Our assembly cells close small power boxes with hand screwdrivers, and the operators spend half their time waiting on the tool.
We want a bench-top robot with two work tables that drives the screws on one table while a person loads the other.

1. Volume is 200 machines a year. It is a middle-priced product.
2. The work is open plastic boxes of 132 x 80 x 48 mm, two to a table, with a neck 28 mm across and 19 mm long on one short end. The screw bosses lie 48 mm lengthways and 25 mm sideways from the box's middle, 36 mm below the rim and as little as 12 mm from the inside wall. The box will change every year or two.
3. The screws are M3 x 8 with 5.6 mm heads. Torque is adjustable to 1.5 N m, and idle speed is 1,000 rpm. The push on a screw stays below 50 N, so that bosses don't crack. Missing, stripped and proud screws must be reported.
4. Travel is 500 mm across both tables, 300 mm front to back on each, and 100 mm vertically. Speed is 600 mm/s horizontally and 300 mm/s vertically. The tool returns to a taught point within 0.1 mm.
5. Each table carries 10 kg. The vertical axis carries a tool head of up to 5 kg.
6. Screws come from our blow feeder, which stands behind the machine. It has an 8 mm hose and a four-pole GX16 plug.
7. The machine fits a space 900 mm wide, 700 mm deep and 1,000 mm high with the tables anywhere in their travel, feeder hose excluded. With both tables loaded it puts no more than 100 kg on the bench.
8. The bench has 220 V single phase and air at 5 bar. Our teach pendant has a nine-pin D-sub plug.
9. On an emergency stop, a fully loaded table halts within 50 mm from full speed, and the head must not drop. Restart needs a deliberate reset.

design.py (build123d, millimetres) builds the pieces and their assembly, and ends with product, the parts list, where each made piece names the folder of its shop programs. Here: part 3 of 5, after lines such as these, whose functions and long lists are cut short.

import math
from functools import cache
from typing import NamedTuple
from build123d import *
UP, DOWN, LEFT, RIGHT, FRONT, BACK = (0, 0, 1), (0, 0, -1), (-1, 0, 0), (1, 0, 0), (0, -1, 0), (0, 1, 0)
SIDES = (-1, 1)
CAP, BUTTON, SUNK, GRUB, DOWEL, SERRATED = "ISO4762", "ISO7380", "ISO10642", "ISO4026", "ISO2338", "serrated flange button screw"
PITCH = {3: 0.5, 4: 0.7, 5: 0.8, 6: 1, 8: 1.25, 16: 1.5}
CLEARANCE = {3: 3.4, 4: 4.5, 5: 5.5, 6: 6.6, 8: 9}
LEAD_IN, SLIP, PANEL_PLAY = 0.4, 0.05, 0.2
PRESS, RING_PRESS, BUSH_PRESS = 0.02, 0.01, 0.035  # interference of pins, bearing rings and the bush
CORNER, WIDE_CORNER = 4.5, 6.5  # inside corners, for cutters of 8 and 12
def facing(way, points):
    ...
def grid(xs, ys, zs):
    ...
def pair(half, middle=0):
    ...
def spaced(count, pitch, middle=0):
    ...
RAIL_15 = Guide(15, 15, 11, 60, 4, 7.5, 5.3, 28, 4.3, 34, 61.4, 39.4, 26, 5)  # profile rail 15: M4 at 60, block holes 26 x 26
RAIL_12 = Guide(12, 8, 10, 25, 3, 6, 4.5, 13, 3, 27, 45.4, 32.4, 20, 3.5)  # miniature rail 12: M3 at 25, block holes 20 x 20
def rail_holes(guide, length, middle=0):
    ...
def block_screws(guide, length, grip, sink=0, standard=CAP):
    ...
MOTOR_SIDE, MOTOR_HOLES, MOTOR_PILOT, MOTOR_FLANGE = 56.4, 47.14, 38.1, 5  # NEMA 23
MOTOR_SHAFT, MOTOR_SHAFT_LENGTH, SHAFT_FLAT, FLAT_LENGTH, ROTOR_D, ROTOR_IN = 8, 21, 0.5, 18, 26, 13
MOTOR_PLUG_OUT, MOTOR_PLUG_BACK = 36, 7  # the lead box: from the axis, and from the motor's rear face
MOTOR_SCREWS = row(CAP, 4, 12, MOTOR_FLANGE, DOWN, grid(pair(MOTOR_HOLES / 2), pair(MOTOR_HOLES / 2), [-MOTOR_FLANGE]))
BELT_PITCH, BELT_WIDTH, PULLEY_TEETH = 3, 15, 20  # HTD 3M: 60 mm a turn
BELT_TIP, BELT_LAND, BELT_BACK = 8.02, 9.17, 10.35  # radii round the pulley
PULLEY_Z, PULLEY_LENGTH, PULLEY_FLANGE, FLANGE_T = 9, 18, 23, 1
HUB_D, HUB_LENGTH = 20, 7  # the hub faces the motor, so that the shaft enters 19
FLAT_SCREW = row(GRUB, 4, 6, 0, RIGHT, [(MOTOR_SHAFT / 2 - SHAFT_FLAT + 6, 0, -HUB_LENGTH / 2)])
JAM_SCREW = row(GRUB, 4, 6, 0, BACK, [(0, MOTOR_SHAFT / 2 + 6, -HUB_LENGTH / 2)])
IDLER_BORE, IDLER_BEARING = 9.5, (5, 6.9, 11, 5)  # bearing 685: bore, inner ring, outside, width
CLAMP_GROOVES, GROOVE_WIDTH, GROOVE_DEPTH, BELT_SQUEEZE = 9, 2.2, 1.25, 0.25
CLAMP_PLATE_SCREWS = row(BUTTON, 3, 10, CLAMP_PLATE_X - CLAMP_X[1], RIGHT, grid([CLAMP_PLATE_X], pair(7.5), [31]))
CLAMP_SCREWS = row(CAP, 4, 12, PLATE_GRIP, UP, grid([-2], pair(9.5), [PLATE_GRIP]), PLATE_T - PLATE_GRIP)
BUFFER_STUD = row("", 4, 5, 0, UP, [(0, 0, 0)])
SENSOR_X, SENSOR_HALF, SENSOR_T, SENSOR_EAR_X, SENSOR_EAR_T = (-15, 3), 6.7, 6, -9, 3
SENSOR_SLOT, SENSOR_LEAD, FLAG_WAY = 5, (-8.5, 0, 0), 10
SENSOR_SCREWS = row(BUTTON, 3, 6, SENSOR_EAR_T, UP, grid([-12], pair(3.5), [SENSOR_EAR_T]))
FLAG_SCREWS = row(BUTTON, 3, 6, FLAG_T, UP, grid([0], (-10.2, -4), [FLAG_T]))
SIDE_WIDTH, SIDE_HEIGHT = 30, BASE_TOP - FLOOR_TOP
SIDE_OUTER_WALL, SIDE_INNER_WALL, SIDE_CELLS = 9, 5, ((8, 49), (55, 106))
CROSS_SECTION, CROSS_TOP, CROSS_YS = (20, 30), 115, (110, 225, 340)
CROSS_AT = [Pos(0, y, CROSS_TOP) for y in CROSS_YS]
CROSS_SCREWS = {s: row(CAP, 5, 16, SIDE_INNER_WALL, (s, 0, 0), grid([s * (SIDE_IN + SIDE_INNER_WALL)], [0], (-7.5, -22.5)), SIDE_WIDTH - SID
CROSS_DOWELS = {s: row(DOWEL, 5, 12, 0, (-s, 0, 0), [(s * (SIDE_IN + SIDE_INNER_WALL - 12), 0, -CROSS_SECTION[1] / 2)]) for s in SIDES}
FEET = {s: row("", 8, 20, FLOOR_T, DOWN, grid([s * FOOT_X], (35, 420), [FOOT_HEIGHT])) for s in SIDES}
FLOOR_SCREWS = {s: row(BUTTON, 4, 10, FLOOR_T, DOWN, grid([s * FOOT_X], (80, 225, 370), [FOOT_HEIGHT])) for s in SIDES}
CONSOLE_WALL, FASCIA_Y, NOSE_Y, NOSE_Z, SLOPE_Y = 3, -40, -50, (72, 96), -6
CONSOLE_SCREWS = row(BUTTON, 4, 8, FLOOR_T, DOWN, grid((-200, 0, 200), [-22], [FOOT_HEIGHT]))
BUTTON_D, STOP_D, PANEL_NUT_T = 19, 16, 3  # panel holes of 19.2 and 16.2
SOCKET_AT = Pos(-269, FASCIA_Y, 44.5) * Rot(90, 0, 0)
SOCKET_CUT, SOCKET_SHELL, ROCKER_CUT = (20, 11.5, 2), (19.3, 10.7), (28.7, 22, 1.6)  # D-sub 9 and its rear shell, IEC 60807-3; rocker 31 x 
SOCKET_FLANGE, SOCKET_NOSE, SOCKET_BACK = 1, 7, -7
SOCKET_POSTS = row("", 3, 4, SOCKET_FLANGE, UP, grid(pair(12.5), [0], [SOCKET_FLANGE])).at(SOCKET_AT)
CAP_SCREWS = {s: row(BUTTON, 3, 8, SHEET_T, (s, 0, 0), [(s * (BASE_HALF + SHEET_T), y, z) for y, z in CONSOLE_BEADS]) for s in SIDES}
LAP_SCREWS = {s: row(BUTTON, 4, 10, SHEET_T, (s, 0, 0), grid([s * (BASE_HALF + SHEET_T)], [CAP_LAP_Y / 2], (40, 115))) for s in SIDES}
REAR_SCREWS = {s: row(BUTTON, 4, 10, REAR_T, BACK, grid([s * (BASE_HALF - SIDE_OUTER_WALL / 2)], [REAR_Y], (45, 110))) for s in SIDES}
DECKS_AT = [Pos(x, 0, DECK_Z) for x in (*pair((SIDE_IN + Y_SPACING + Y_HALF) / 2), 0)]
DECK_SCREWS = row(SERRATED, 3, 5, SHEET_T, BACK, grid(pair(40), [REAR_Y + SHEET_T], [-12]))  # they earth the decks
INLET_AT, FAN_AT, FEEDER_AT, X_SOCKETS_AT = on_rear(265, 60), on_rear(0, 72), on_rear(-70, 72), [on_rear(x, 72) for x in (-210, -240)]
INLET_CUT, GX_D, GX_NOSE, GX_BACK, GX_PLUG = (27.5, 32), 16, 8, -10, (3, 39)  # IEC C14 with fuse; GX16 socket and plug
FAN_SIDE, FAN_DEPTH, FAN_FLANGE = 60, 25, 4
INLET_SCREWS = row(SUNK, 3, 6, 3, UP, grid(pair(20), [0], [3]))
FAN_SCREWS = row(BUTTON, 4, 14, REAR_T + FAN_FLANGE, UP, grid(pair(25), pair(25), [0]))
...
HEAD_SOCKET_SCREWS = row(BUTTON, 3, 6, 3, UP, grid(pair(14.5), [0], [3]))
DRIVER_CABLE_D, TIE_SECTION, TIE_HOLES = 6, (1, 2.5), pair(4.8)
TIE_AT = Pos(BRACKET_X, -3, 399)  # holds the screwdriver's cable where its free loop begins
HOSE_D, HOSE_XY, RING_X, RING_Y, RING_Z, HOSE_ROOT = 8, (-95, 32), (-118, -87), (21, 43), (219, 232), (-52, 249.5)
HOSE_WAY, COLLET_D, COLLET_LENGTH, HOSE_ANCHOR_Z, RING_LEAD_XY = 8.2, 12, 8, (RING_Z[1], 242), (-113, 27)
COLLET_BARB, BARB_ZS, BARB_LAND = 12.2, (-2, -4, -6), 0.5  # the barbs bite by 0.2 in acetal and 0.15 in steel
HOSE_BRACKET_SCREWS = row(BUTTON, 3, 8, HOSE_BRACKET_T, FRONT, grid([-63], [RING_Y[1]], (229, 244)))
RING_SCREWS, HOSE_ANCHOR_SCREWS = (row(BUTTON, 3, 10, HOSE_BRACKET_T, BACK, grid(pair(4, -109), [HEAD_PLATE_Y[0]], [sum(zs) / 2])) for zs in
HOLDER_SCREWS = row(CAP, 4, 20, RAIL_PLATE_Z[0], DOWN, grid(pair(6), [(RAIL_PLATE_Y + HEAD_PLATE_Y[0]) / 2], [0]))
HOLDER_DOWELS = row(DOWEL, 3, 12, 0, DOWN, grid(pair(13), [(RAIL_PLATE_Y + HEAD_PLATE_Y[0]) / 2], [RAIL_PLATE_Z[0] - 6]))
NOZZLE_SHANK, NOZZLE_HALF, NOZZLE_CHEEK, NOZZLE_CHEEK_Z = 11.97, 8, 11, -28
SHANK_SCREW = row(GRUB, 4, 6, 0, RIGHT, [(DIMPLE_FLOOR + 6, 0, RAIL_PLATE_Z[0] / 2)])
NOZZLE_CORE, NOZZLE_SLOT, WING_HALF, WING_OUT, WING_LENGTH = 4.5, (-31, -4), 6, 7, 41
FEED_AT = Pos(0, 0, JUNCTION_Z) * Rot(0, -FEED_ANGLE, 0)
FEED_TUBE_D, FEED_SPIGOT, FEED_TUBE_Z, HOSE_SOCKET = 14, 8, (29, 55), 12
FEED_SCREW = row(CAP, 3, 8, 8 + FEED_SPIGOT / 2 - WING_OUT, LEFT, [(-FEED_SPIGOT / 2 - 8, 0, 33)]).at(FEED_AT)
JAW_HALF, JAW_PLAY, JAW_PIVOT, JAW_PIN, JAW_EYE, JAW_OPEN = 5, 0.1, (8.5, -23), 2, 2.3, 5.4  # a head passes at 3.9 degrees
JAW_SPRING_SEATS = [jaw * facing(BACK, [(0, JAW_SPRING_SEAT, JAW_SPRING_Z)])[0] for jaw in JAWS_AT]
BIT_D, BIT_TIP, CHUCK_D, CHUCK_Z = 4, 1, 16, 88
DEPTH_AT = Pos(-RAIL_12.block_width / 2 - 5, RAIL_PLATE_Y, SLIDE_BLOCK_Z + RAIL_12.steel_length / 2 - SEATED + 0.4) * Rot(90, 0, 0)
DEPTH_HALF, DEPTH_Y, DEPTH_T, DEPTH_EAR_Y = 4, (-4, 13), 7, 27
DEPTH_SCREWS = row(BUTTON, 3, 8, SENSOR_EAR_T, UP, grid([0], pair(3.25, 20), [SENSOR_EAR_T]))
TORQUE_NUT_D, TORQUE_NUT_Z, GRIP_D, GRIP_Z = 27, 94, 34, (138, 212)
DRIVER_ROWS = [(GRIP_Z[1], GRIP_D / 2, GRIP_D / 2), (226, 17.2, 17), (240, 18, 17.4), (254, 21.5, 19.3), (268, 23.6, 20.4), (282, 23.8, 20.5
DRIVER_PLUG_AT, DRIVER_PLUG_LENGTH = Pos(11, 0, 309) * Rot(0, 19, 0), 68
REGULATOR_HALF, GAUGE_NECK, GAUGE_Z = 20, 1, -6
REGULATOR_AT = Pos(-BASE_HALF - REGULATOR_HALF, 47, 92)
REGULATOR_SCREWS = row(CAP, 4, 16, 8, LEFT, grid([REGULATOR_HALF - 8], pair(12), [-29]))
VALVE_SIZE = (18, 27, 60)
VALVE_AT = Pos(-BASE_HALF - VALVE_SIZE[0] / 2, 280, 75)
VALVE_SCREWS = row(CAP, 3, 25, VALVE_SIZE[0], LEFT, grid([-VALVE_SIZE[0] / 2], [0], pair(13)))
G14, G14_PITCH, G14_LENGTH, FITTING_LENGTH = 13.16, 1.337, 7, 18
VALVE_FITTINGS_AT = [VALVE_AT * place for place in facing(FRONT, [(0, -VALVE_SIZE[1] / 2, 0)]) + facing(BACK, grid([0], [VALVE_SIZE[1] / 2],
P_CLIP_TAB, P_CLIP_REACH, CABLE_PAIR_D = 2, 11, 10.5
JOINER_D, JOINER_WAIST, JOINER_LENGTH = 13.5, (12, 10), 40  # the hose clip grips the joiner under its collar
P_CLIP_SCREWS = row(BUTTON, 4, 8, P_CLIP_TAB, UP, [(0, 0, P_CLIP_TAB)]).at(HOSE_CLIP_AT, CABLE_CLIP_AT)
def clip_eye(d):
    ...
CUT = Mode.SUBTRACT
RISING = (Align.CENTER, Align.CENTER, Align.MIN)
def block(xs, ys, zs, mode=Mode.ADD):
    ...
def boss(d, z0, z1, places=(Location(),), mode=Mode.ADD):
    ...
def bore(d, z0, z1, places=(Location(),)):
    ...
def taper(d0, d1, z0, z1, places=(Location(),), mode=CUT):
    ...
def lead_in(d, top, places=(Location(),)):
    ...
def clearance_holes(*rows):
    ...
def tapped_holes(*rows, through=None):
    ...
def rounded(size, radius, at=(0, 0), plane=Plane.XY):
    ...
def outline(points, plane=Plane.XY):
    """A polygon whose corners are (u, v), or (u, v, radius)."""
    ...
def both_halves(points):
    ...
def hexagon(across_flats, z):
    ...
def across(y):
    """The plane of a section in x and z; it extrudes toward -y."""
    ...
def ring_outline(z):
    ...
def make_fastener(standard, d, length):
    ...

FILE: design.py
def make_rubber_pad(d, tip, height):
    with BuildPart() as pad:
        taper(d, tip, 1.5, height, mode=Mode.ADD)
        fillet(pad.edges().sort_by(Axis.Z)[-1], d / 12)
    return pad.part


def make_pad_stud(d, stud):
    with BuildPart() as plate:
        boss(d, 0, 1.5)
        boss(stud.d, -stud.length, 0)
    return plate.part


# ---------------------------------------------------------------- bought motion parts
def rail_section(guide, play):
    w, n, h = guide.width / 2 + play, guide.waist / 2 + play, guide.rail_height
    return outline(both_halves([(w, -play), (w, 0.45 * h), (n, 0.58 * h), (n, 0.68 * h), (w, 0.8 * h), (w, h + play)]), Plane.XZ)


def make_rail(guide, length):
    with BuildPart() as rail:
        extrude(rail_section(guide, 0), length / 2, both=True)
        with Locations(*grid([0], rail_holes(guide, length), [guide.rail_height])):
            CounterBoreHole((guide.screw + 0.5) / 2, guide.head / 2, guide.sink)
    return rail.part


def make_rail_block(guide):
    with BuildPart() as carriage:
        block(pair(guide.block_width / 2), pair(guide.steel_length / 2), (guide.gap, guide.height))
        block(pair(guide.block_width / 2 - 0.5), pair(guide.block_length / 2), (guide.gap, guide.height - 0.8))
        extrude(rail_section(guide, 0.1), guide.block_length, both=True, mode=CUT)
        bore(guide.screw, 0, -guide.deep, block_screws(guide, 0, 0).seats)
    return carriage.part


def make_motor_case(length):
    half, corner = MOTOR_SIDE / 2, MOTOR_HOLES / 2 - 4.8
    with BuildPart() as case:
        extrude(rounded((MOTOR_SIDE, MOTOR_SIDE), 4), -MOTOR_FLANGE)
        extrude(outline(both_halves([(corner, -half), (corner, -corner, 4), (half, -corner), (half, corner), (corner, corner, 4), (corner, half)])), -length)
        boss(MOTOR_PILOT, 0, 1.6)
        block(pair(10), (-MOTOR_PLUG_OUT, -half), pair(5, MOTOR_PLUG_BACK - length))
        bore(5.1, 0, -MOTOR_FLANGE, MOTOR_SCREWS.seats)
        bore(MOTOR_SHAFT + 0.1, -length, 1.6)
        bore(ROTOR_D + 0.4, ROTOR_IN - 1 - length, 1 - ROTOR_IN)
    return case.part


def make_motor_shaft(length):
    with BuildPart() as shaft:
        boss(MOTOR_SHAFT, 1 - length, MOTOR_SHAFT_LENGTH)
        chamfer(shaft.edges().sort_by(Axis.Z)[-1], LEAD_IN)
        boss(ROTOR_D, ROTOR_IN - length, -ROTOR_IN)
        block((MOTOR_SHAFT / 2 - SHAFT_FLAT, MOTOR_SHAFT), pair(MOTOR_SHAFT), (MOTOR_SHAFT_LENGTH - FLAT_LENGTH, MOTOR_SHAFT_LENGTH), CUT)
    return shaft.part


def make_motor_can(d, length):
    with BuildPart() as can:
        boss(d, -length, 0)
        chamfer(can.edges().sort_by(Axis.Z)[0], 1.5)
    return can.part


def pulley_teeth():
    with BuildSketch() as teeth:
        Circle(BELT_LAND)
        with PolarLocations(BELT_LAND, PULLEY_TEETH):
            Trapezoid(GROOVE_WIDTH + 1, 2 * GROOVE_DEPTH, 69, rotation=90, mode=CUT)
    return teeth.sketch


def toothed_rim():
    extrude(pulley_teeth(), PULLEY_LENGTH)
    boss(PULLEY_FLANGE, 0, FLANGE_T)
    boss(PULLEY_FLANGE, PULLEY_LENGTH - FLANGE_T, PULLEY_LENGTH)


def make_pulley():
    with BuildPart() as pulley:
        toothed_rim()
        boss(HUB_D, -HUB_LENGTH, 0)
        bore(MOTOR_SHAFT, -HUB_LENGTH, PULLEY_LENGTH)
        bore(FLAT_SCREW.d, 1, -8, FLAT_SCREW.seats + JAM_SCREW.seats)
    return pulley.part


def make_idler():
    seat, ends = IDLER_BEARING[2] - RING_PRESS, [Pos(0, 0, PULLEY_LENGTH), Rot(180, 0, 0)]
    with BuildPart() as idler:
        toothed_rim()
        bore(IDLER_BORE, 0, PULLEY_LENGTH)
        bore(seat, 0, -IDLER_BEARING[3], ends)
        lead_in(seat, 0, ends)
    return idler.part


def make_belt(centres):
    """Round the pulley at the origin and the idler at y = -centres."""
    wrap = [Rot(0, 0, 360 * k / PULLEY_TEETH) for k in range(PULLEY_TEETH // 2)]
    half = [Pos(0, y, 0) for y in range(-centres, 0, BELT_PITCH)] + wrap
    teeth = half + [Pos(0, -centres, 0) * Rot(0, 0, 180) * place for place in half]
    flanks = ((BELT_LAND, -1), (BELT_TIP, -0.55), (BELT_TIP, 0.55), (BELT_LAND, 1))
    with BuildPart() as belt:
        with BuildSketch():
            with Locations((0, -centres / 2)):
                SlotCenterToCenter(centres, 2 * BELT_BACK, rotation=90)
            Polygon(*[(tooth * Pos(*corner)).position for tooth in teeth for corner in flanks], align=None, mode=CUT)
        extrude(amount=BELT_WIDTH / 2, both=True)
    return belt.part


def make_ball_screw():
    with BuildPart() as screw:
        boss(SCREW_D, END_FLOAT, FIXED_YS[0])
        boss(JOURNAL, CIRCLIP_Y + CIRCLIP[2], DRIVE_END_Y[0])
        boss(CIRCLIP[0], JOURNAL_END, 0)
        boss(JOURNAL, JOURNAL_END, CIRCLIP_Y - 0.1)
        boss(DRIVE_END, *DRIVE_END_Y)
        chamfer(screw.edges().filter_by(GeomType.CIRCLE).group_by(SortBy.RADIUS)[-1], 0.8)
        block(pair(DRIVE_END), (-DRIVE_END, SHAFT_FLAT - DRIVE_END / 2), (DRIVE_END_Y[0] + 2, DRIVE_END_Y[1]), CUT)
    return screw.part


def make_ball_nut():
    with BuildPart() as nut:
        boss(NUT_FLANGE[0], 0, NUT_FLANGE[2])
        block(pair(NUT_FLANGE[1] / 2), pair(NUT_FLANGE[1] / 2), (0, NUT_FLANGE[2]), Mode.INTERSECT)
        boss(NUT_D, -NUT_LENGTH, 0)
        bore(SCREW_D + 0.4, -NUT_LENGTH, NUT_FLANGE[2])
        clearance_holes(NUT_SCREWS.within(SCREW_AT * Pos(0, 0, Z_SADDLE_Y[1])))
    return nut.part


def make_lock_nut():
    with BuildPart() as nut:
        boss(12, 0, 4)
        extrude(hexagon(13, 4), LOCK_NUT_LENGTH - 4)
        bore(JOURNAL, 0, LOCK_NUT_LENGTH)
    return nut.part


def make_coupling():
    length, step = COUPLING_Y[1] - COUPLING_Y[0], DRIVE_END_Y[1] + 1 - COUPLING_Y[0]
    with BuildPart() as coupling:
        boss(COUPLING_D, 0, length)
        chamfer(coupling.edges().filter_by(GeomType.CIRCLE), 0.5)
        bore(DRIVE_END, 0, step)
        bore(MOTOR_SHAFT, step, length)
        for side in SIDES:  # its flexing slits
            block((-6 * side, COUPLING_D * side), pair(COUPLING_D), pair(0.3, step - 1 + 1.2 * side), CUT)
        bore(COUPLING_SCREWS.d, 5, -5, COUPLING_SCREWS.within(SCREW_AT * Pos(0, 0, COUPLING_Y[0])).seats)
    return coupling.part


def chain_link(end):
    split, near, far = (LINK_HALF + LINK_INSIDE) / 2, LINK_R + 0.5, LINK_PITCH - LINK_R - 0.5
    with BuildPart() as link:
        for side in SIDES:
            pin, eye = facing((0, side, 0), [(0, 0, 0), (LINK_PITCH, 0, 0)])
            boss(2 * LINK_R, LINK_INSIDE, split - 0.1, [pin])
            boss(2 * LINK_R, split + 0.1, LINK_HALF, [eye])
            block((0, far), (side * LINK_INSIDE, side * (split - 0.1)), pair(LINK_R))
            block((near, LINK_PITCH), (side * (split + 0.1), side * LINK_HALF), pair(LINK_R))
            block((near, far), (side * LINK_INSIDE, side * LINK_HALF), pair(LINK_R))
            boss(5.8, LINK_INSIDE, LINK_HALF - 0.4, [pin])
            bore(6, split, LINK_HALF, [eye])
        lids = [((-LINK_R, LINK_FLOOR - LINK_R), 6)] if end else [((-LINK_R, 2 - LINK_R), 1), ((LINK_R - 2, LINK_R), 6)]
        for zs, gap in lids:
            block((gap, LINK_PITCH - gap), pair(LINK_INSIDE - 0.3), zs)
            block((near, far), pair(LINK_INSIDE), zs)
        if end:
            clearance_holes(ANCHOR_SCREWS)
        else:
            block(pair(2.5, LINK_PITCH / 2), pair(6), (-LINK_R, 0.8 - LINK_R), CUT)
    return link.part


def make_chain_link():
    return chain_link(False)


def make_chain_end():
    return chain_link(True)


def make_home_sensor():
    with BuildPart() as sensor:
        block(SENSOR_X, pair(SENSOR_HALF), (0, SENSOR_EAR_T))
        block((SENSOR_EAR_X, SENSOR_X[1]), pair(SENSOR_HALF), (0, SENSOR_T))
        block(pair(FLAG_WAY / 2), pair(SENSOR_SLOT / 2), (0, SENSOR_T), CUT)
        clearance_holes(SENSOR_SCREWS)
    return sensor.part


def make_depth_sensor():
    with BuildPart() as sensor:
        block(pair(DEPTH_HALF), DEPTH_Y, (0, DEPTH_T))
        block(pair(DEPTH_HALF), (DEPTH_Y[1], DEPTH_EAR_Y), (0, SENSOR_EAR_T))
        clearance_holes(DEPTH_SCREWS)
    return sensor.part


# ---------------------------------------------------------------- screwdriver
LABEL_ZS, LABEL_SIZE, LABEL_Y = (268, 288), (25, 18), -16.5


def make_driver_housing():
    with BuildPart() as housing:
        for z, wide, deep in DRIVER_ROWS:
            with BuildSketch(Plane.XY.offset(z)):
                RectangleRounded(2 * wide, 2 * deep, min(deep - 0.5, 15))
        loft()
        boss(GRIP_D - 1.4, GRIP_Z[0], GRIP_Z[1] + 1)
        boss(GRIP_D, GRIP_Z[0], GRIP_Z[0] + 2)
        with BuildPart():  # the grip's chevron ribs
            for z in spaced(10, 6.5, 175):
                extrude(outline([(-18, z + 5), (0, z - 4), (18, z + 5), (18, z + 9), (0, z), (-18, z + 9)], Plane.XZ), GRIP_D, both=True)
            boss(GRIP_D - 0.1, GRIP_Z[0], GRIP_Z[1] + 1, mode=Mode.INTERSECT)
        extrude(outline([(-12, 217), (-23, 217, 3), (-27.5, 262, 20), (-25, 284), (-12, 292)], Plane.XZ), 6.5, both=True)  # lever
        for z in LABEL_ZS:
            extrude(rounded(LABEL_SIZE, 2, (0, z), across(LABEL_Y)), 6, mode=CUT)
        boss(17, -8, 5, [DRIVER_PLUG_AT])
        bore(17, 5, 20, [DRIVER_PLUG_AT])
        block((21, 26), pair(4), (267, 279), CUT)
    return housing.part


def make_driver_plate():
    with BuildPart() as plate:
        extrude(rounded(LABEL_SIZE, 2), 3.6)
    return plate.part


def make_driver_switch():
    with BuildPart() as switch:
        block((21, 26), pair(4), (267, 279))
        fillet(switch.edges().group_by(Axis.X)[-1], 1.5)
    return switch.part


def make_driver_nose():
    with BuildPart() as nose:
        with BuildSketch(Plane.XY.offset(TORQUE_NUT_Z)):
            Circle(TORQUE_NUT_D / 2)
            with PolarLocations(TORQUE_NUT_D / 2 + 1, 12):
                Circle(1.8, mode=CUT)
        extrude(amount=SLIDE_Z[0] - TORQUE_NUT_Z - 2)
        boss(DRIVER_NECK, SLIDE_Z[0] - 2, COLLAR_TOP)
        boss(GRIP_D, COLLAR_TOP, GRIP_Z[0])
        bore(CHUCK_D + 0.2, TORQUE_NUT_Z, COLLAR_TOP)
    return nose.part


def make_driver_spindle():
    with BuildPart() as spindle:
        boss(CHUCK_D, CHUCK_Z, COLLAR_TOP - 0.1)
        chamfer(spindle.edges().sort_by(Axis.Z)[0], 1.5)
        bore(BIT_D, CHUCK_Z, CHUCK_Z + 23)
        block((0, BIT_D), pair(BIT_D), (CHUCK_Z + 18, CHUCK_Z + 23))  # drives the bit's half-moon end
    return spindle.part


def make_bit():
    with BuildPart() as bit:
        boss(BIT_D, BIT_TIP + 3, CHUCK_Z + 23)
        taper(1, BIT_D, BIT_TIP, BIT_TIP + 3, mode=Mode.ADD)
        for x, y, _ in grid(SIDES, SIDES, [0]):  # the cross
            block((0.4 * x, BIT_D * x), (0.4 * y, BIT_D * y), (BIT_TIP, BIT_TIP + 2.5), CUT)
        block((0, BIT_D), pair(BIT_D), (CHUCK_Z + 18, CHUCK_Z + 23), CUT)
    return bit.part


def make_driver_socket():
    with BuildPart() as socket:
        boss(14, 5, 23)
        boss(17, 9, 17)
    return socket.part


def make_driver_plug():
    with BuildPart() as plug:
        revolve(outline([(0, 23), (8, 23), (8, 42, 3), (5.5, 48), (4.5, DRIVER_PLUG_LENGTH), (0, DRIVER_PLUG_LENGTH)], Plane.XZ), Axis.Z)
        for z in spaced(4, 4, 58):
            boss(11.5, z, z + 2)
    return plug.part


def make_driver_hanger():
    with BuildPart() as hanger:
        with BuildLine(Plane.YZ):
            FilletPolyline((-5, 0), (-5, 16), (5, 16), (5, 0), radius=4.5)
        with BuildSketch():
            with Locations((0, -5)):
                Circle(0.9)
        sweep()
    return hanger.part


def make_ring_sensor():
    with BuildPart() as sensor:
        extrude(ring_outline(RING_Z[0]), RING_Z[1] - RING_Z[0])
        bore(HOSE_D + 1, *RING_Z, [Pos(*HOSE_XY)])
        tapped_holes(RING_SCREWS, through=8)
    return sensor.part


# ---------------------------------------------------------------- pneumatics
CYLINDER_END, CYLINDER_CAP, BARREL_D, BAND_HALF = -52 - STROKE, 12, 17.3, 2.4
MAGNET_Z = (CYLINDER_END - STROKE) / 2  # the piston's middle, drawn in


def make_cylinder_body():
    with BuildPart() as body:
        boss(CYLINDER_NOSE, CYLINDER_END - 21, CYLINDER_END)
        block(pair(6), pair(CYLINDER_NOSE), (CYLINDER_END - 21, CYLINDER_END), Mode.INTERSECT)
        bore(6, -8, 8, facing(RIGHT, [(0, 0, CYLINDER_END - 12)]))
        boss(BARREL_D, CYLINDER_END, 0)
        boss(CYLINDER_D, -CYLINDER_CAP, 0)
        boss(CYLINDER_D, CYLINDER_END, CYLINDER_END + CYLINDER_CAP)
        boss(CYLINDER_NOSE, 0, 17)
        bore(16, CYLINDER_END + CYLINDER_CAP, -CYLINDER_CAP)
        bore(PUSH_ROD_D + 0.2, -CYLINDER_CAP, 17)
        bore(5, 1, -5, facing(BACK, grid([0], [CYLINDER_D / 2], CYLINDER_PORTS)))
    return body.part


def make_cylinder_rod():
    with BuildPart() as rod:
        boss(15.8, CYLINDER_END + CYLINDER_CAP, -CYLINDER_CAP - STROKE)
        boss(PUSH_ROD_D, -CYLINDER_CAP - STROKE, ROD_THREAD[1])
    return rod.part


def make_reed_switch():
    with BuildPart() as switch:
        block(pair(3), (-BARREL_D / 2 - 6, 0), pair(11))
        bore(BARREL_D, -11, 11)
    return switch.part


def make_switch_band():
    with BuildPart() as band:
        boss(BARREL_D + 1, *pair(BAND_HALF))
        block(pair(3.5), (-BARREL_D / 2 - 6.5, 0), pair(BAND_HALF))
        block(pair(3), (-BARREL_D / 2 - 6, 0), pair(BAND_HALF), CUT)
        bore(BARREL_D, *pair(BAND_HALF))
    return band.part


def make_cable_tie():
    def loop(out):
        half = DRIVER_CABLE_D / 2 + out
        return outline(both_halves([(half, -half, half - 0.1), (half, BRACKET_Y - TIE_AT.position.Y + out)]))

    with BuildPart() as tie:
        extrude(loop(TIE_SECTION[0]), TIE_SECTION[1] / 2, both=True)
        extrude(loop(0), TIE_SECTION[1] / 2, both=True, mode=CUT)
    return tie.part


def make_hose_collet():
    with BuildPart() as collet:
        boss(COLLET_D - PANEL_PLAY, -COLLET_LENGTH, 0)
        chamfer(collet.edges().sort_by(Axis.Z)[0], LEAD_IN)
        barbs = [Pos(0, 0, z) for z in BARB_ZS]
        taper(COLLET_D - PANEL_PLAY, COLLET_BARB, -1, 0, barbs, Mode.ADD)
        boss(COLLET_BARB, 0, BARB_LAND, barbs)
        boss(HOSE_D + 1.5, 0, 1.5)
        boss(COLLET_D - 0.5, 1.5, 2.5)  # release ring
        bore(HOSE_D, -COLLET_LENGTH, 2.5)
    return collet.part


def make_throttle_stem():
    with BuildPart() as stem:
        boss(5, -4, 20)
        extrude(hexagon(8, 0), 3)
        extrude(hexagon(8, 14), 3)
        boss(7, 20, 24)
    return stem.part


def make_swivel(stem, d, z, reach, tube):
    """The turning body of an elbow, its collar along x."""
    with BuildPart() as body:
        boss(d + 1, z - (d + 1) / 2, z + (d + 1) / 2)
        mouth = facing(RIGHT, [(0, 0, z)])
        boss(d, 0, reach - 3, mouth)
        boss(d - 3, 0, reach, mouth)
        boss(d, reach - 1.5, reach, mouth)
        bore(tube, reach - 10, reach, mouth)
        bore(stem, 0, 2 * z)
    return body.part


def make_elbow_stem():
    with BuildPart() as stem:
        boss(G14, -G14_LENGTH, 0)
        extrude(hexagon(16, 0), 7.5)
        boss(9, 7.5, 23.5)
    return stem.part


def make_fitting(thread, length, across_flats):
    with BuildPart() as fitting:
        boss(thread, -length, 0)
        extrude(hexagon(across_flats, 0), FITTING_LENGTH - 5)
        boss(9, FITTING_LENGTH - 5, FITTING_LENGTH)
        bore(4, 5, FITTING_LENGTH)
        bore(2.5, -length, 5)
    return fitting.part


def make_regulator_body():
    half = REGULATOR_HALF
    with BuildPart() as body:
        extrude(rounded((2 * half, 2 * half), 6), 17, both=True)
        block((half - REGULATOR_SCREWS.grip, half), pair(half - 2), (-34, -17))
        boss(22, -25, -17)
        boss(12, 0, GAUGE_NECK, facing(LEFT, [(-half, 0, GAUGE_Z)]))
        bore(G14, 0, -9, facing(FRONT, [(0, -half, 0)]) + facing(BACK, [(0, half, 0)]))
        clearance_holes(REGULATOR_SCREWS)
    return body.part


def make_regulator_knob():
    with BuildPart() as knob:
        revolve(outline([(0, 17), (9, 17), (9, 28), (14, 33), (13.5, 57, 2.5), (0, 57)], Plane.XZ), Axis.Z)
        with Locations((0, 0, 36)), PolarLocations(14.4, 16):
            Cylinder(1.3, 22, align=RISING, mode=CUT)
    return knob.part


def make_gauge_case():
    with BuildPart() as case:
        boss(39, 0, 22)
        fillet(case.edges().sort_by(Axis.Z)[0], 3)
        bore(36, 20, 22)
    return case.part


def make_gauge_dial():
    with BuildPart() as dial:
        boss(36, 20, 21)
        with Locations((0, 0, 21)), PolarLocations(14.5, 11, -45, 297):
            Box(4, 0.6, 0.6, mode=CUT)
        extrude(outline([(-1, -4), (1, -4), (0, 13)], Plane.XY.offset(21)), 0.8)
    return dial.part


def make_valve_body():
    with BuildPart() as body:
        Box(*VALVE_SIZE)
        clearance_holes(VALVE_SCREWS)
        bore(5, 0, -5, [VALVE_AT.inverse() * place for place in VALVE_FITTINGS_AT])
        boss(8, 0, 9, facing(FRONT, grid([0], [-VALVE_SIZE[1] / 2], pair(16))))  # silencers
    return body.part


def make_valve_coil():
    half, top = VALVE_SIZE[0] / 2, VALVE_SIZE[2] / 2
    with BuildPart() as solenoid:
        extrude(rounded((2 * half, 24), 2, plane=Plane.XY.offset(top)), 36)
        boss(13, top + 36, top + 42)
        block((-half - 5, half - 3), (-38, -12), (top + 10, top + 32))  # its plug
    return solenoid.part


def make_hose_joiner():
    (waist, gripped), half = JOINER_WAIST, JOINER_LENGTH / 2
    with BuildPart() as joiner:
        boss(waist, -half, half)
        boss(JOINER_D, gripped / 2, half - 2)
        bore(HOSE_D, -half, half)
    return joiner.part


def make_p_clip(d):
    eye = facing(BACK, [clip_eye(d)])
    with BuildPart() as clip:
        block((-5, P_CLIP_REACH), pair(5), (0, P_CLIP_TAB))
        boss(d + P_CLIP_TAB, -5, 5, eye)
        bore(d, -5, 5, eye)
        bore(CLEARANCE[4], 0, P_CLIP_TAB)
    return clip.part


# ---------------------------------------------------------------- electrics
def make_button_body():
    with BuildPart() as body:
        boss(23, 0, 2)
        chamfer(body.edges().sort_by(Axis.Z)[-1], 1)
        boss(BUTTON_D, -16, 0)
        boss(BUTTON_D - 2, -30, -16)
        bore(15.5, -3, 2)
        for x, y, _ in grid(pair(4.75), pair(3), [0]):
            block(pair(0.25, x), pair(1.4, y), (-37, -30))
    return body.part


def make_button_cap():
    with BuildPart() as cap:
        boss(15.3, -3, 2.3)
        fillet(cap.edges().sort_by(Axis.Z)[-1], 0.6)
    return cap.part


def make_stop_body():
    with BuildPart() as body:
        boss(22, 0, 5)
        boss(STOP_D, -10, 13)
        boss(STOP_D - 1, -28, -10)
        for x, y, _ in grid(pair(4), pair(3), [0]):
            block(pair(0.25, x), pair(1.4, y), (-34, -28))
    return body.part


def make_stop_head():
    with BuildPart() as head:
        revolve(outline([(0, 13), (11, 13), (15, 16), (15, 24.5, 2.5), (5, 27), (0, 27)], Plane.XZ), Axis.Z)
        with Locations((0, 0, 15)), PolarLocations(15.8, 18):
            Cylinder(1.4, 12, align=RISING, mode=CUT)
    return head.part


def make_rocker_housing():
    half = ROCKER_CUT[0] / 2 - 0.1
    with BuildPart() as housing:
        extrude(rounded((31, 25), 1), 2.2)
        extrude(rounded((2 * half, ROCKER_CUT[1] - 0.2), 1.7), -17)
        for side in SIDES:  # snap arms
            block((side * (half - 1), side * (half - 2.2)), pair(5), (-14, 0), CUT)
            for y in pair(4.5):
                block((side * half, side * (half - 2.2)), pair(0.5, y), (-14, 0), CUT)
            block((side * half, side * (half - 2.2)), pair(5), (-0.6, 0), CUT)
            extrude(outline([(side * half, -CONSOLE_WALL), (side * (half + 0.6), -CONSOLE_WALL), (side * half, -8)], Plane.XZ), 4, both=True)
        block(pair(10.5), pair(8.5), (-3, 2.2), CUT)
        for x, y, _ in grid(pair(5), pair(5.5), [0]):
            block(pair(0.4, x), pair(3.15, y), (-26, -17))
    return housing.part


def make_rocker():
    with BuildPart() as rocker:
        extrude(outline([(-10.3, -3), (10.3, -3), (10.3, 6), (0, 3.4), (-10.3, 3)], Plane.XZ), 8.3, both=True)
    return rocker.part


def d_shape(half_width, half_height, z):
    return outline(both_halves([(half_width - 1.4, -half_height, 2), (half_width, half_height, 2)]), Plane.XY.offset(z))


def make_socket_shell():
    with BuildPart() as shell:
        extrude(rounded((31, 12.5), 1), SOCKET_FLANGE)
        extrude(d_shape(SOCKET_SHELL[0] / 2 + 0.25, SOCKET_SHELL[1] / 2, 0), SOCKET_BACK)
        extrude(d_shape(8.6, 4, 0), SOCKET_NOSE)
        extrude(d_shape(8, 3.5, SOCKET_FLANGE), SOCKET_NOSE, mode=CUT)
        clearance_holes(SOCKET_POSTS.within(SOCKET_AT))
    return shell.part


def make_socket_insert():
    with BuildPart() as insert:
        extrude(d_shape(8, 3.5, SOCKET_FLANGE), SOCKET_NOSE - SOCKET_FLANGE)
        bore(1.1, SOCKET_NOSE - 4, SOCKET_NOSE, [Pos(x, y) for count, y in ((5, 1.42), (4, -1.42)) for x in spaced(count, 2.77)])
    return insert.part


def make_mains_inlet():
    with BuildPart() as inlet:
        extrude(outline(both_halves([(15.5, -18, 2), (27, 0, 5), (15.5, 18, 2)])), 3)
        extrude(rounded((INLET_CUT[0] - 0.4, INLET_CUT[1] - 0.4), 2), -24)
        extrude(outline(both_halves([(12, -3), (12, 8), (7, 13)]), Plane.XY.offset(3)), -18, mode=CUT)
        block(pair(11), (-14, -6), (2, 3), CUT)  # fuse drawer
        for x, y in ((-7, 3), (7, 3), (0, 7)):
            block(pair(1, x), pair(2, y), (-32, -1))
        clearance_holes(INLET_SCREWS)
    return inlet.part


def make_round_socket(poles):
    with BuildPart() as socket:
        boss(19, 0, 2)
        boss(GX_D, GX_BACK, GX_NOSE)
        bore(13, 0, GX_NOSE)
        with PolarLocations(3.8, poles):
            Cylinder(0.75, 14)
    return socket.part


def make_round_plug():
    front, end = GX_PLUG
    with BuildPart() as plug:
        boss(19, front, 14)
        boss(17, 14, 31)
        boss(11, 31, end)  # cord grip
        bore(GX_D, front, GX_NOSE)
    return plug.part


def make_head_socket():
    with BuildPart() as socket:
        extrude(rounded((36, 10), 2), HEAD_SOCKET_SCREWS.grip)
        Box(*HEAD_SOCKET_SIZE, align=RISING)
        clearance_holes(HEAD_SOCKET_SCREWS)
    return socket.part


def make_head_plug():
    with BuildPart() as plug:
        extrude(rounded(HEAD_PLUG_SIZE, 1), HEAD_PLUG_SIZE[2])
    return plug.part


def make_grommet(d, inside, wall):
    with BuildPart() as grommet:
        boss(d, -wall, 0)
        boss(1.2 * d, 0, 2)
        boss(1.2 * d, -wall - 2, -wall)
        bore(inside, -wall - 2, 2)
    return grommet.part

def make_trunk_grommet():
    def rim(out, z):
        return rounded((TRUNK_WIDTH + 2 * out, TRUNK_LOW[1] - TRUNK_LOW[0] + 2 * out), WIDE_CORNER + out, plane=Plane.XY.offset(z))

    with BuildPart() as grommet:
        extrude(rim(2, 0), 2)
        extrude(rim(0, 0), -SIDE_INNER_WALL - 1)
        extrude(rim(0.5, -SIDE_INNER_WALL - 1), -1.5)
        extrude(rim(-1.5, 2), -SIDE_WIDTH, mode=CUT)
    return grommet.part


def make_fan():
    with BuildPart() as fan:
        for z in (0, FAN_FLANGE - FAN_DEPTH):
            extrude(rounded((FAN_SIDE, FAN_SIDE), 4, plane=Plane.XY.offset(z)), -FAN_FLANGE)
        boss(FAN_SIDE - 0.5, -FAN_DEPTH, 0)
        bore(FAN_SIDE - 3, -FAN_DEPTH, 0)
        boss(31, 2 - FAN_DEPTH, -1)
        with Locations((0, 0, -2.5)), PolarLocations(22, 4, 45):
            Box(16, 3, 3)
        with Locations((0, 0, -14)), PolarLocations(20.5, 7):
            Box(13, 15, 1, rotation=(50, 0, 0))
        bore(4.3, 0, -FAN_DEPTH, FAN_SCREWS.seats)
    return fan.part


def supply_terminals(size):
    return grid([(size[0] - TERMINAL_STEP) / 2], spaced(9, TERMINAL_PITCH), [TERMINAL_TOP])


def make_supply(size, screws):
    length, width, height = size
    with BuildPart() as supply:
        Box(*size, align=RISING)
        block((length / 2 - TERMINAL_STEP, length / 2), pair(width / 2 - 1), (TERMINAL_FOOT, height), CUT)
        with Locations((-TERMINAL_STEP / 2, 0, height)), GridLocations(10, 0, int(length / 14), 1):
            Box(4, 0.7 * width, 2, mode=CUT)
        tapped_holes(screws, through=4)
    return supply.part


def make_supply_terminals(size):
    xs = (size[0] / 2 - TERMINAL_STEP, size[0] / 2)
    with BuildPart() as strip:
        block(xs, pair(4.5 * TERMINAL_PITCH + 0.6), (TERMINAL_FOOT, TERMINAL_TOP))
        for y in spaced(10, TERMINAL_PITCH):
            block(xs, pair(0.6, y), (TERMINAL_TOP, TERMINAL_TOP + 6))
    return strip.part


DRIVE_PLUGS = {name: (x, -DRIVE_SIZE[1] / 2 - 5, TERMINAL_TOP) for name, x in zip(("signal", "encoder", "motor", "power"), spaced(4, 24))}


def make_stepper_drive():
    length, width, height = DRIVE_SIZE
    with BuildPart() as drive:
        Box(length + 2, width, 3, align=RISING)
        Box(length - 18, width, height, align=RISING)
        for x, y, z in DRIVE_PLUGS.values():
            block(pair(10, x), pair(5, y), (3, z))
        with Locations((0, 0, height)), GridLocations(0, 8, 1, 7):
            Box(length - 34, 3, 4, mode=CUT)
        clearance_holes(DRIVE_SCREWS)
    return drive.part


def make_eared_case(size, sockets=()):
    """A relay, filter, controller or distribution block with two fixing ears, and its terminals along both sides."""
    with BuildPart() as case:
        extrude(rounded(EAR_SIZE, 3), EAR_SCREWS.grip)
        extrude(rounded(size, 2), size[2])
        Box(size[0] + 16, size[1] - 6, TERMINAL_TOP, align=RISING)
        for socket in sockets:
            boss(GX_D, 0, GX_NOSE, [socket])
        clearance_holes(EAR_SCREWS)
    return case.part


def make_earth_tag():
    with BuildPart() as tag:
        boss(9, 0, TAG_T)
        block(pair(2), (0, 16), (0, TAG_T))
        block(pair(2), (8, 16), (0, 4))
        bore(4.3, 0, TAG_T)
    return tag.part


# ---------------------------------------------------------------- the work: power boxes
BOX_KNOB_X, BOX_KNOB_D = -19, 19


def make_power_box():
    length, width, height = BOX_SIZE
    neck = facing(RIGHT, [(length / 2, 0, NECK_Z)])
    with BuildPart() as box:
        extrude(rounded(BOX_SIZE, BOX_R), BOX_STEP)
        fillet(box.edges().group_by(Axis.Z)[0], 4)
        extrude(rounded((length - 2.4, width - 2.4), BOX_R - 1.2, plane=Plane.XY.offset(BOX_STEP)), height - BOX_STEP)
        boss(NECK_D - 2, -2, NECK_LENGTH, neck)
        boss(NECK_D + 2, -2, 3, neck)
        for along in spaced(5, 3, 11):  # the gland's thread
            boss(NECK_D, along, along + 1.5, neck)
        extrude(rounded((length - 2 * BOX_WALL - 1, width - 2 * BOX_WALL - 1), BOX_R - 3, plane=Plane.XY.offset(BOX_WALL)), height, mode=CUT)
        bore(NECK_D - 8, -4, NECK_LENGTH, neck)
        block((-length / 2 - 8, -length / 2), pair(9), (15, 19))  # hanging lug
        bosses = [Pos(*p) for p in grid(pair(BOX_BOSS[0]), pair(BOX_BOSS[1]), [0])]
        boss(9, BOX_WALL, BOX_BOSS_TOP, bosses)
        bore(2.5, BOX_WALL, BOX_BOSS_TOP, bosses)
        boss(7, BOX_WALL, height - 8, [Pos(*p) for p in grid(pair(36), pair(width / 2 - 5), [0])])
        boss(BOX_KNOB_D, BOX_WALL, height - 6, [Pos(BOX_KNOB_X, 0)])
    return box.part


def make_box_module():
    with BuildPart() as module:
        extrude(rounded((72, 56), 4, (-5, 0), Plane.XY.offset(BOX_WALL)), 32)
        block((-8, 28), (8, 26), (30, 40))
        boss(12, 30, 40, [Pos(-35, 14)])
        bore(BOX_KNOB_D + 0.4, 0, BOX_SIZE[2], [Pos(BOX_KNOB_X, 0)])
    return module.part


# ---------------------------------------------------------------- where the copies stand
TABLES, JAWS = ("left table", "right table"), ("front jaw", "rear jaw")
BELT_AXES = ("y1", "y2", "x")
MOTORS_AT = [unit * Y_MOTOR_AT for unit in Y_UNITS] + [X_UNIT * X_MOTOR_AT, Z_UNIT * Z_MOTOR_AT]
IDLERS_AT = [unit * Y_IDLER_AT * Pos(0, 0, PULLEY_Z) for unit in Y_UNITS] + [X_UNIT * X_IDLER_AT * Pos(0, 0, PULLEY_Z)]
TABLES_AT = [saddle * TABLE_AT for saddle in SADDLES_AT]
CLAMPS_AT = [saddle * Y_CLAMP_AT for saddle in SADDLES_AT] + [CARRIAGE_AT]
FLAGS_AT = [saddle * Y_FLAG_AT for saddle in SADDLES_AT] + [CARRIAGE_AT * X_FLAG_AT, Z_UNIT * Z_FLAG_AT]
SENSORS_AT = [unit * Y_SENSOR_AT for unit in Y_UNITS] + [X_UNIT * X_SENSOR_AT, Z_UNIT * Z_SENSOR_AT]
BALL_SCREW_AT = Z_UNIT * SCREW_AT
GAUGE_AT = REGULATOR_AT * facing(LEFT, [(-REGULATOR_HALF - GAUGE_NECK, 0, GAUGE_Z)])[0]
REED_AT = HEAD * CYLINDER_AT * Pos(0, 0, MAGNET_Z)  # behind the barrel
FEED_TUBE_AT = HEAD * FEED_AT * Pos(0, 0, WING_LENGTH)
COLLETS_AT = [HEAD * FEED_AT * Pos(0, 0, FEED_TUBE_Z[1]), HEAD * Pos(*HOSE_XY, HOSE_ANCHOR_Z[1])]
CORD_PLUG_AT = CONTROLLER_AT * CORD_SOCKET_AT
M4_NUT, THIN_NUT, STOP_NUT, NOSE_NUT = (4, 7, 3.2, 1.8), (6, 10, 3), (6, 10, 5.2, 1.8), (CYLINDER_NOSE, 22, 6)  # thread, flats, height, collar


def each(frames, places):
    return [frame * place for frame in frames for place in places]


def raised(frames, *heights):
    return each(frames, [Pos(0, 0, z) for z in heights])


def copies(piece, places):
    return [place * piece for place in places]


def spot(place, x=0, y=0, z=0):
    return [round(v, 3) for v in (place * Pos(x, y, z)).position]


def way(place, x=0, y=0, z=1):
    return [round(v, 4) for v in (place * Pos(x, y, z)).position - place.position]


FEET_AT = FEET[-1].seats + FEET[1].seats
BUFFERS_AT = each(Y_UNITS, Y_BUFFERS_AT) + each([X_UNIT], X_BUFFERS_AT.values())
SMALL_BUFFERS_AT = each([Z_UNIT], Z_BUFFERS_AT)
IDLER_BEARINGS_AT = raised(IDLERS_AT, 0, PULLEY_LENGTH - IDLER_BEARING[3])
PULLEYS_AT = raised(MOTORS_AT[:3], PULLEY_Z)
TAGS_AT = raised(EARTHS_AT, EARTH_NUT_T)
BOXES_AT = each(TABLES_AT, NESTS_AT)
JAW_SPRINGS_AT = each([HEAD], JAW_SPRING_SEATS)
ROD_AXIS = HEAD * Pos(*CYLINDER_XY)
JAW_PINS_AT = each([HEAD], facing(RIGHT, grid([NOZZLE_HALF], pair(JAW_PIVOT[0]), [JAW_PIVOT[1]])))

# Every row of screws and dowels, with the body that carries it
FASTENINGS = {
    "supply": (SUPPLY_SCREWS.at(SUPPLY_AT), "frame"),
    "tool supply": (TOOL_SUPPLY_SCREWS.at(TOOL_SUPPLY_AT), "frame"),
    "drives": (DRIVE_SCREWS.at(*DRIVES_AT.values()), "frame"),
    "ears": (EAR_SCREWS.at(*EARED_AT), "frame"),
    "floor earth": (EARTH_SCREW.at(*FLOOR_EARTHS_AT), "frame"),
    "rear earth": (EARTH_SCREW.at(REAR_EARTH_AT), "frame"),
    "console earth": (CONSOLE_EARTH_SCREW, "frame"),
    "standoffs": (STANDOFF_SCREWS, "frame"),
    "board": (BOARD_SCREWS, "frame"),
    "inlet": (INLET_SCREWS.at(INLET_AT), "frame"),
    "fan": (FAN_SCREWS.at(FAN_AT), "frame"),
    "console": (CONSOLE_SCREWS, "frame"),
    "decks": (DECK_SCREWS.at(*DECKS_AT), "frame"),
    "regulator": (REGULATOR_SCREWS.at(REGULATOR_AT), "frame"),
    "valve": (VALVE_SCREWS.at(VALVE_AT), "frame"),
    "clips": (P_CLIP_SCREWS, "frame"),
    "x rails": (X_RAIL_SCREWS.at(X_UNIT), "frame"),
    "x idler": (X_IDLER_SCREWS.at(X_UNIT), "frame"),
    "x tension": (X_TENSION_SCREW.at(X_UNIT), "frame"),
    "x anchor": (ANCHOR_SCREWS.at(X_LINKS[0]), "frame"),
    "x blocks": (X_BLOCK_SCREWS.at(CARRIAGE_AT), "carriage"),
    "z dowels": (Z_DOWELS.at(Z_UNIT), "carriage"),
    "z bed": (Z_BED_SCREWS.at(Z_UNIT), "carriage"),
    "z rails": (Z_RAIL_SCREWS.at(Z_UNIT), "carriage"),
    "bearing block": (BEARING_BLOCK_SCREWS.at(Z_UNIT), "carriage"),
    "retainer": (RETAINER_SCREWS.at(Z_UNIT), "carriage"),
    "z foot": (Z_FOOT_SCREWS.at(Z_UNIT), "carriage"),
    "z plate": (Z_PLATE_SCREWS.at(Z_UNIT), "carriage"),
    "z cover low": (Z_COVER_SCREWS[0].at(Z_UNIT), "carriage"),
    "z cover high": (Z_COVER_SCREWS[1].at(Z_UNIT), "carriage"),
    "mast": (MAST_SCREWS.at(Z_UNIT), "carriage"),
    "x chain": (CHAIN_BOLTS[0], "carriage"),
    "z anchor": (CHAIN_BOLTS[1], "carriage"),
    "coupling": (COUPLING_SCREWS.at(Z_UNIT), "z rotor"),
    "z chain": (CHAIN_BOLTS[2], "head"),
    "ball nut": (NUT_SCREWS.at(Z_UNIT), "head"),
    "z blocks": (Z_BLOCK_SCREWS.at(Z_UNIT), "head"),
    "head": (HEAD_SCREWS.at(Z_UNIT), "head"),
    "rail plate": (RAIL_PLATE_SCREWS.at(HEAD), "head"),
    "slide rail": (SLIDE_RAIL_SCREWS.at(HEAD), "head"),
    "mount": (MOUNT_SCREWS.at(HEAD), "head"),
    "chain bracket": (BRACKET_SCREWS.at(HEAD), "head"),
    "hose bracket": (HOSE_BRACKET_SCREWS.at(HEAD), "head"),
    "ring sensor": (RING_SCREWS.at(HEAD), "head"),
    "hose anchor": (HOSE_ANCHOR_SCREWS.at(HEAD), "head"),
    "depth sensor": (DEPTH_SCREWS.at(HEAD * DEPTH_AT), "head"),
    "head socket": (HEAD_SOCKET_SCREWS.at(HEAD * HEAD_SOCKET_AT), "head"),
    "holder dowels": (HOLDER_DOWELS.at(HEAD), "head"),
    "holder": (HOLDER_SCREWS.at(HEAD), "head"),
    "nozzle": (SHANK_SCREW.at(HEAD), "head"),
    "feed tube": (FEED_SCREW.at(HEAD), "head"),
    "slide": (SLIDE_SCREWS.at(HEAD), "driver"),
    "collar": (COLLAR_SCREWS.at(HEAD), "driver"),
    "collar dowel": (COLLAR_DOWEL.at(HEAD), "driver"),
    "pinch": (PINCH_SCREW.at(HEAD), "driver"),
    "lug": (LUG_SCREWS.at(HEAD), "driver"),
}
for side, hand in zip(SIDES, ("left", "right")):
    FASTENINGS |= {
        f"{hand} cross": (CROSS_SCREWS[side].at(*CROSS_AT), "frame"),
        f"{hand} cross dowels": (CROSS_DOWELS[side].at(*CROSS_AT), "frame"),
        f"{hand} floor": (FLOOR_SCREWS[side], "frame"),
        f"{hand} rear": (REAR_SCREWS[side], "frame"),
        f"{hand} console cap": (CAP_SCREWS[side], "frame"),
        f"{hand} lap": (LAP_SCREWS[side], "frame"),
        f"{hand} column dowels": (COLUMN_DOWELS[side], "frame"),
        f"{hand} column": (COLUMN_SCREWS[side], "frame"),
        f"{hand} column cap": (COLUMN_CAP_SCREWS.at(COLUMN_CAPS_AT[side]), "frame"),
        f"{hand} column cover": (COLUMN_COVER_SCREWS.at(COLUMN_COVERS_AT[side]), "frame"),
        f"{hand} beam dowels": (BEAM_DOWELS[side].at(X_UNIT), "frame"),
        f"{hand} beam": (BEAM_SCREWS[side].at(X_UNIT), "frame"),
        f"{hand} beam cover": (X_COVER_SCREWS[side].at(X_UNIT), "frame"),
        f"{hand} hood": (HOOD_SCREWS[side].at(Z_UNIT), "carriage"),
    }
for axis, unit, saddle, table in zip(BELT_AXES, Y_UNITS, SADDLES_AT, TABLES):
    FASTENINGS |= {
        f"{axis} bed": (Y_BED_SCREWS.at(*[unit * Pos(0, y, 0) for y in CROSS_YS]), "frame"),
        f"{axis} bed dowels": (Y_BED_DOWELS.at(unit), "frame"),
        f"{axis} rails": (Y_RAIL_SCREWS.at(unit), "frame"),
        f"{axis} idler": (YOKE_SCREWS.at(unit), "frame"),
        f"{axis} tension": (Y_TENSION_SCREWS.at(unit), "frame"),
        f"{axis} front cap": (Y_CAP_SCREWS[0].at(unit), "frame"),
        f"{axis} rear cap": (Y_CAP_SCREWS[1].at(unit), "frame"),
        f"{axis} cover front": (Y_COVER_SCREWS[0].at(unit), "frame"),
        f"{axis} cover rear": (Y_COVER_SCREWS[1].at(unit), "frame"),
        f"{axis} blocks": (Y_BLOCK_SCREWS.at(saddle), table),
        f"{axis} dowels": (TABLE_DOWELS.at(saddle), table),
        f"{axis} table": (TABLE_SCREWS.at(saddle), table),
        f"{axis} fixture": (FIXTURE_SCREWS.at(saddle * TABLE_AT), table),
        f"{axis} cross bars": (CROSS_BAR_SCREWS.at(*CROSS_BARS_AT).at(saddle * TABLE_AT), table),
        f"{axis} side bars": (SIDE_BAR_SCREWS.at(*SIDE_BARS_AT).at(saddle * TABLE_AT), table),
    }
for axis, pulley, clamp, moving in zip(BELT_AXES, PULLEYS_AT, CLAMPS_AT, (*TABLES, "carriage")):
    FASTENINGS |= {
        f"{axis} flat": (FLAT_SCREW.at(pulley), f"{axis} rotor"),
        f"{axis} jam": (JAM_SCREW.at(pulley), f"{axis} rotor"),
        f"{axis} clamp plate": (CLAMP_PLATE_SCREWS.at(clamp), moving),
        f"{axis} clamp": (CLAMP_SCREWS.at(clamp * Pos(0, 0, CARRIAGE_Z if axis == "x" else SADDLE_Z)), moving),
    }
for axis, motor, sensor, flag, moving in zip((*BELT_AXES, "z"), MOTORS_AT, SENSORS_AT, FLAGS_AT, (*TABLES, "carriage", "head")):
    fixed = "carriage" if axis == "z" else "frame"
    FASTENINGS |= {f"{axis} motor": (MOTOR_SCREWS.at(motor), fixed), f"{axis} sensor": (SENSOR_SCREWS.at(sensor), fixed), f"{axis} flag": (FLAG_SCREWS.at(flag), moving)}

FASTENER_NAMES = {CAP: "Cap screw M", BUTTON: "Button screw M", SUNK: "Countersunk screw M", GRUB: "Set screw M", SERRATED: "Serrated screw M", DOWEL: "Dowel "}
FASTENER_PLACES, FASTENER_COPIES = {}, {}


def fastener_name(standard, d, length):
    return f"{FASTENER_NAMES[standard]}{d}x{length}"


for use, (screws, _) in FASTENINGS.items():
    places = FASTENER_PLACES.setdefault(screws[:3], [])
    FASTENER_COPIES[use] = [f"{fastener_name(*screws[:3])}-{len(places) + k + 1}" for k in range(len(screws.seats))]
    places += raised(screws.seats, -screws.length) if screws.standard == DOWEL else screws.seats

# The M4 nuts: the first holds the upper spring post
M4_NUTS_AT, NUT_COPIES = [UPPER_POST_AT * Pos(0, 0, -HOOD_T) * Rot(180, 0, 0)], {}
for use in ("x chain", "z anchor", "z chain", "fan", "floor earth", "rear earth", "console earth"):
    bolts = FASTENINGS[use][0]
    NUT_COPIES[use] = [f"Nut M4-{len(M4_NUTS_AT) + k + 1}" for k in range(len(bolts.seats))]
    M4_NUTS_AT += each(bolts.seats, [Pos(0, 0, -bolts.grip) * Rot(180, 0, 0)])


def fasteners(*size):
    return copies(make_fastener(*size), FASTENER_PLACES[size])


# ---------------------------------------------------------------- list of pieces
EXTRUDED, PLATE, ALLOY_SHEET, STEEL_SHEET = "aluminium 6063-T6", "aluminium 6061-T6", "aluminium 5052-H32", "steel DC01"
STRONG_SHEET, STAINLESS, PHENOLIC = "structural steel S355", "stainless steel 303", "phenolic laminate"
SILVER, WHITE, BLACK = "#e4e6e8 anodised aluminium", "#eceeee paint", "black plastic"


def made(material, finish, *names):
    return {name: {"folder": name.lower().replace(" ", "_"), "material": material, "finish": finish} for name in names}


def bought(name, material, finish, grams, **more):
    return {"bought": name, "material": material, "finish": finish, "grams": grams, **more}


def thread(male, d, z0, z1, places=(Location(),), pitch=None):
    return [{"male": male, "d": d, "pitch": pitch or PITCH[d], "from": spot(place, z=z0), "to": spot(place, z=z1)} for place in places]


def tapped(screws, deep):
    return thread(False, screws.d, -screws.grip, -screws.grip - deep, screws.seats)


def fastener_piece(standard, d, length):
    if standard == DOWEL:
        return {"bought": f"{standard} {d}x{length}"}
    if standard == SERRATED:
        return bought(f"{standard} M{d} x {length}", "steel", "zinc steel", round(0.0055 * d * d * (length + 2 * d), 1), threads=thread(True, d, 0, -length))
    return {"bought": f"{standard} M{d}x{length}", "finish": "nickel"}


def guide_pieces(axis, guide, length):
    name = f"linear guide {guide.width}, rail {length} long with its blocks"
    rail_grams, block_grams = (1.45, 180) if guide is RAIL_15 else (0.65, 54)
    return {f"{axis} rail": bought(name, "steel", "steel", round(rail_grams * length)),
            f"{axis} block": bought(name, "steel", "steel", block_grams, threads=tapped(block_screws(guide, 0, 0), guide.deep))}


def motor_pieces(axis, name, grams):
    return {f"{axis} motor": bought(name, "steel", "black paint", grams), f"{axis} motor shaft": bought(name, "steel", "steel", round(grams / 4)),
            f"{axis} encoder": bought(name, "ABS", BLACK, 40)}


Y_MOTOR = "closed-loop stepper motor NEMA 23 x 56, 1.2 N m, 3 A, with 1000-line encoder"
X_MOTOR = "closed-loop stepper motor NEMA 23 x 76, 1.9 N m, 3 A, with 1000-line encoder"
Z_MOTOR = Y_MOTOR + " and 24 V 4 W spring brake"
SCREWDRIVER = "electric screwdriver 30 V 55 W, brushless gear motor, 1000 rpm, clutch to 1.5 N m, with PH1 bit 4 x 110"
CYLINDER = "air cylinder ISO 6432, 16 bore, 75 stroke, magnetic piston"
BALL_SCREW = "ball screw 12 x 10 with flange nut and machined ends"
DRAG_CHAIN = "drag chain 18 x 37, R38, with snap-open lids and end links"
FOOT, BUFFER, SMALL_BUFFER = "rubber foot 30 x 20 with M8 stud", "rubber buffer 15 x 15, 70 Shore A, with M4 stud, shortened", "rubber buffer 10 x 8, 70 Shore A, with M4 stud, shortened"
THROTTLE, ELBOW = "one-way throttle valve M5, push-in 4", "swivel fitting G1/4, push-in 8"
REGULATOR, VALVE = "pressure regulator G1/4, 0.05 to 0.8 MPa, with 40 mm gauge", "solenoid valve 5/2, M5, 24 V 2.5 W, with silencers"
PUSH_BUTTON, STOP_BUTTON = "push button 19 mm, two poles, 24 V 2 A", "emergency stop button 16 mm, twist release, 2 NC, 3 A"
SUPPLY, TOOL_SUPPLY = "enclosed power supply 220 V to 24 V 350 W", "enclosed power supply 220 V to 30 V 100 W"
ROCKER, D_SUB = "lit rocker switch 31 x 25, two poles, 250 V 16 A", "D-sub socket, 9 poles"
HEAD_CONNECTOR = "pluggable terminal block with fixing flange and keyed plug, 5 poles, pitch 3.5"

PIECES = {
    **made(EXTRUDED, SILVER, "Left side member", "Right side member", "Console", "Y bed", "Y cover", "Left column", "Right column", "Beam", "Beam cover", "Z bed", "Z cover"),
    **made(PLATE, SILVER, "Cross member", "Y belt clamp", "X belt clamp", "Clamp plate", "Y front cap", "Y rear cap", "Y idler yoke", "Y saddle", "Table",
           "X idler block", "X carriage", "Z foot", "Bearing block", "Z saddle", "Z motor plate", "Head plate", "Rail plate", "Slide plate", "Driver clamp",
           "Push lug", "Cylinder mount", "Nozzle holder"),
    **made(ALLOY_SHEET, WHITE, "Motor hood"),
    **made(ALLOY_SHEET, SILVER, "Column cover"),

    **made(ALLOY_SHEET, "black paint", "Console cap", "Column cap"),
    **made(STEEL_SHEET, "zinc steel", "Floor", "Home flag"),
    **made(STRONG_SHEET, "zinc steel", "Bearing retainer"),
    **made(STEEL_SHEET, "#b4b9ba paint", "Side deck", "Middle deck", "Rear panel"),
    **made(STRONG_SHEET, WHITE, "Chain mast", "Chain bracket", "Hose bracket"),
    **made(PHENOLIC, "#b9601f plastic", "Fixture plate", "Cross bar", "Left bar", "Right bar"),
    **made("acetal (POM)", "#ecebe4 plastic", "Hose anchor"),
    **made(STAINLESS, "stainless steel", "Upper spring post", "Lower spring post", "Push rod", "Rod coupler", "Feed tube"),
    **made("stainless steel 304", "stainless steel", "Stop sleeve"),
    **made("brass C360", "nickel", "Guide bush"),
    **made("alloy steel 42CrMo4", "blackened steel", "Idler axle"),
    **made("case-hardening steel 16MnCr5", "#55504a blackened steel", "Nozzle"),
    **made("tool steel O1", "#3b2a22 blackened steel", "Jaw"),
    **made("spring steel", "steel", "Balance spring", "Buffer spring", "Jaw spring"),
    **made("FR4", "green", "Controller board"),
    **{fastener_name(*size): fastener_piece(*size) for size in FASTENER_PLACES},
    "Nut M4": {"bought": "ISO10511 M4"},
    "Earth nut": bought("serrated flange nut M4, class 8, zinc plated", "steel", "zinc steel", 1.5, threads=thread(False, EARTH_SCREW.d, 0, EARTH_NUT_T)),
    "Rod lock nut": {"bought": "ISO4035 M6"},
    "Rod stop nut": {"bought": "ISO7040 M6"},
    "E-clip": {"bought": "DIN6799 3.2"},
    **{f"{use} bearing {ring} ring": {"bought": f"BEARING {size}"} for use, size in (("Idler", 685), ("Fixed", 608), ("Loose", 698)) for ring in ("inner", "outer")},
    "Idler spacer": bought("spacer 5.2 x 6.8 x 8", "aluminium", "aluminium", 0.3),
    "Circlip": bought("external circlip DIN 471, 8 x 0.8", "spring steel", "blackened steel", 0.2, flexible=True),
    "Jaw pin": bought("slotted spring pin ISO 8752 2 x 16", "spring steel", "blackened steel", 0.24, flexible=True),
    "Foot": bought(FOOT, "rubber", "black rubber", 14),
    "Foot stud": bought(FOOT, "steel", "zinc steel", 16, threads=thread(True, 8, 0, -FEET[1].length)),
    "Buffer": bought(BUFFER, "rubber", "black rubber", 2.4),
    "Buffer stud": bought(BUFFER, "steel", "zinc steel", 2.4, threads=thread(True, 4, 0, -BUFFER_STUD.length)),
    "Small buffer": bought(SMALL_BUFFER, "rubber", "black rubber", 0.5),
    "Small buffer stud": bought(SMALL_BUFFER, "steel", "zinc steel", 1.4, threads=thread(True, 4, 0, -BUFFER_STUD.length)),
    **guide_pieces("Y", RAIL_15, Y_RAIL_LENGTH),
    **guide_pieces("X", RAIL_15, X_RAIL_LENGTH),
    **guide_pieces("Z", RAIL_12, Z_RAIL_LENGTH),
    **guide_pieces("Slide", RAIL_12, SLIDE_RAIL_LENGTH),
    **motor_pieces("Y", Y_MOTOR, 560),
    **motor_pieces("X", X_MOTOR, 840),
    **motor_pieces("Z", Z_MOTOR, 560),
    "Z brake": bought(Z_MOTOR, "steel", "black paint", 220),
    "Pulley": bought("timing pulley HTD 3M, 20 teeth, 15 wide, bore 8, hub with two set screws", "aluminium", "aluminium", 15, threads=thread(False, 4, 0, -5.5, FLAT_SCREW.seats + JAM_SCREW.seats)),
    "Idler": bought("toothed idler pulley HTD 3M, 20 teeth, 15 wide, for two 685 bearings", "aluminium", "aluminium", 8),
    "Y belt": bought("timing belt HTD 816-3M-15", "rubber", "black rubber", 30, flexible=True),
    "X belt": bought("timing belt HTD 1260-3M-15", "rubber", "black rubber", 46, flexible=True),
    "Ball screw": bought(BALL_SCREW, "steel", "steel", 150, threads=thread(True, JOURNAL, RETAINER_Y - 1.5, DRIVE_END_Y[0], pitch=1)),
    "Ball nut": bought(BALL_SCREW, "steel", "steel", 137),
    "Bearing lock nut": bought("self-locking bearing nut M8 x 1", "steel", "blackened steel", 5, threads=thread(False, JOURNAL, 0, LOCK_NUT_LENGTH, pitch=1)),
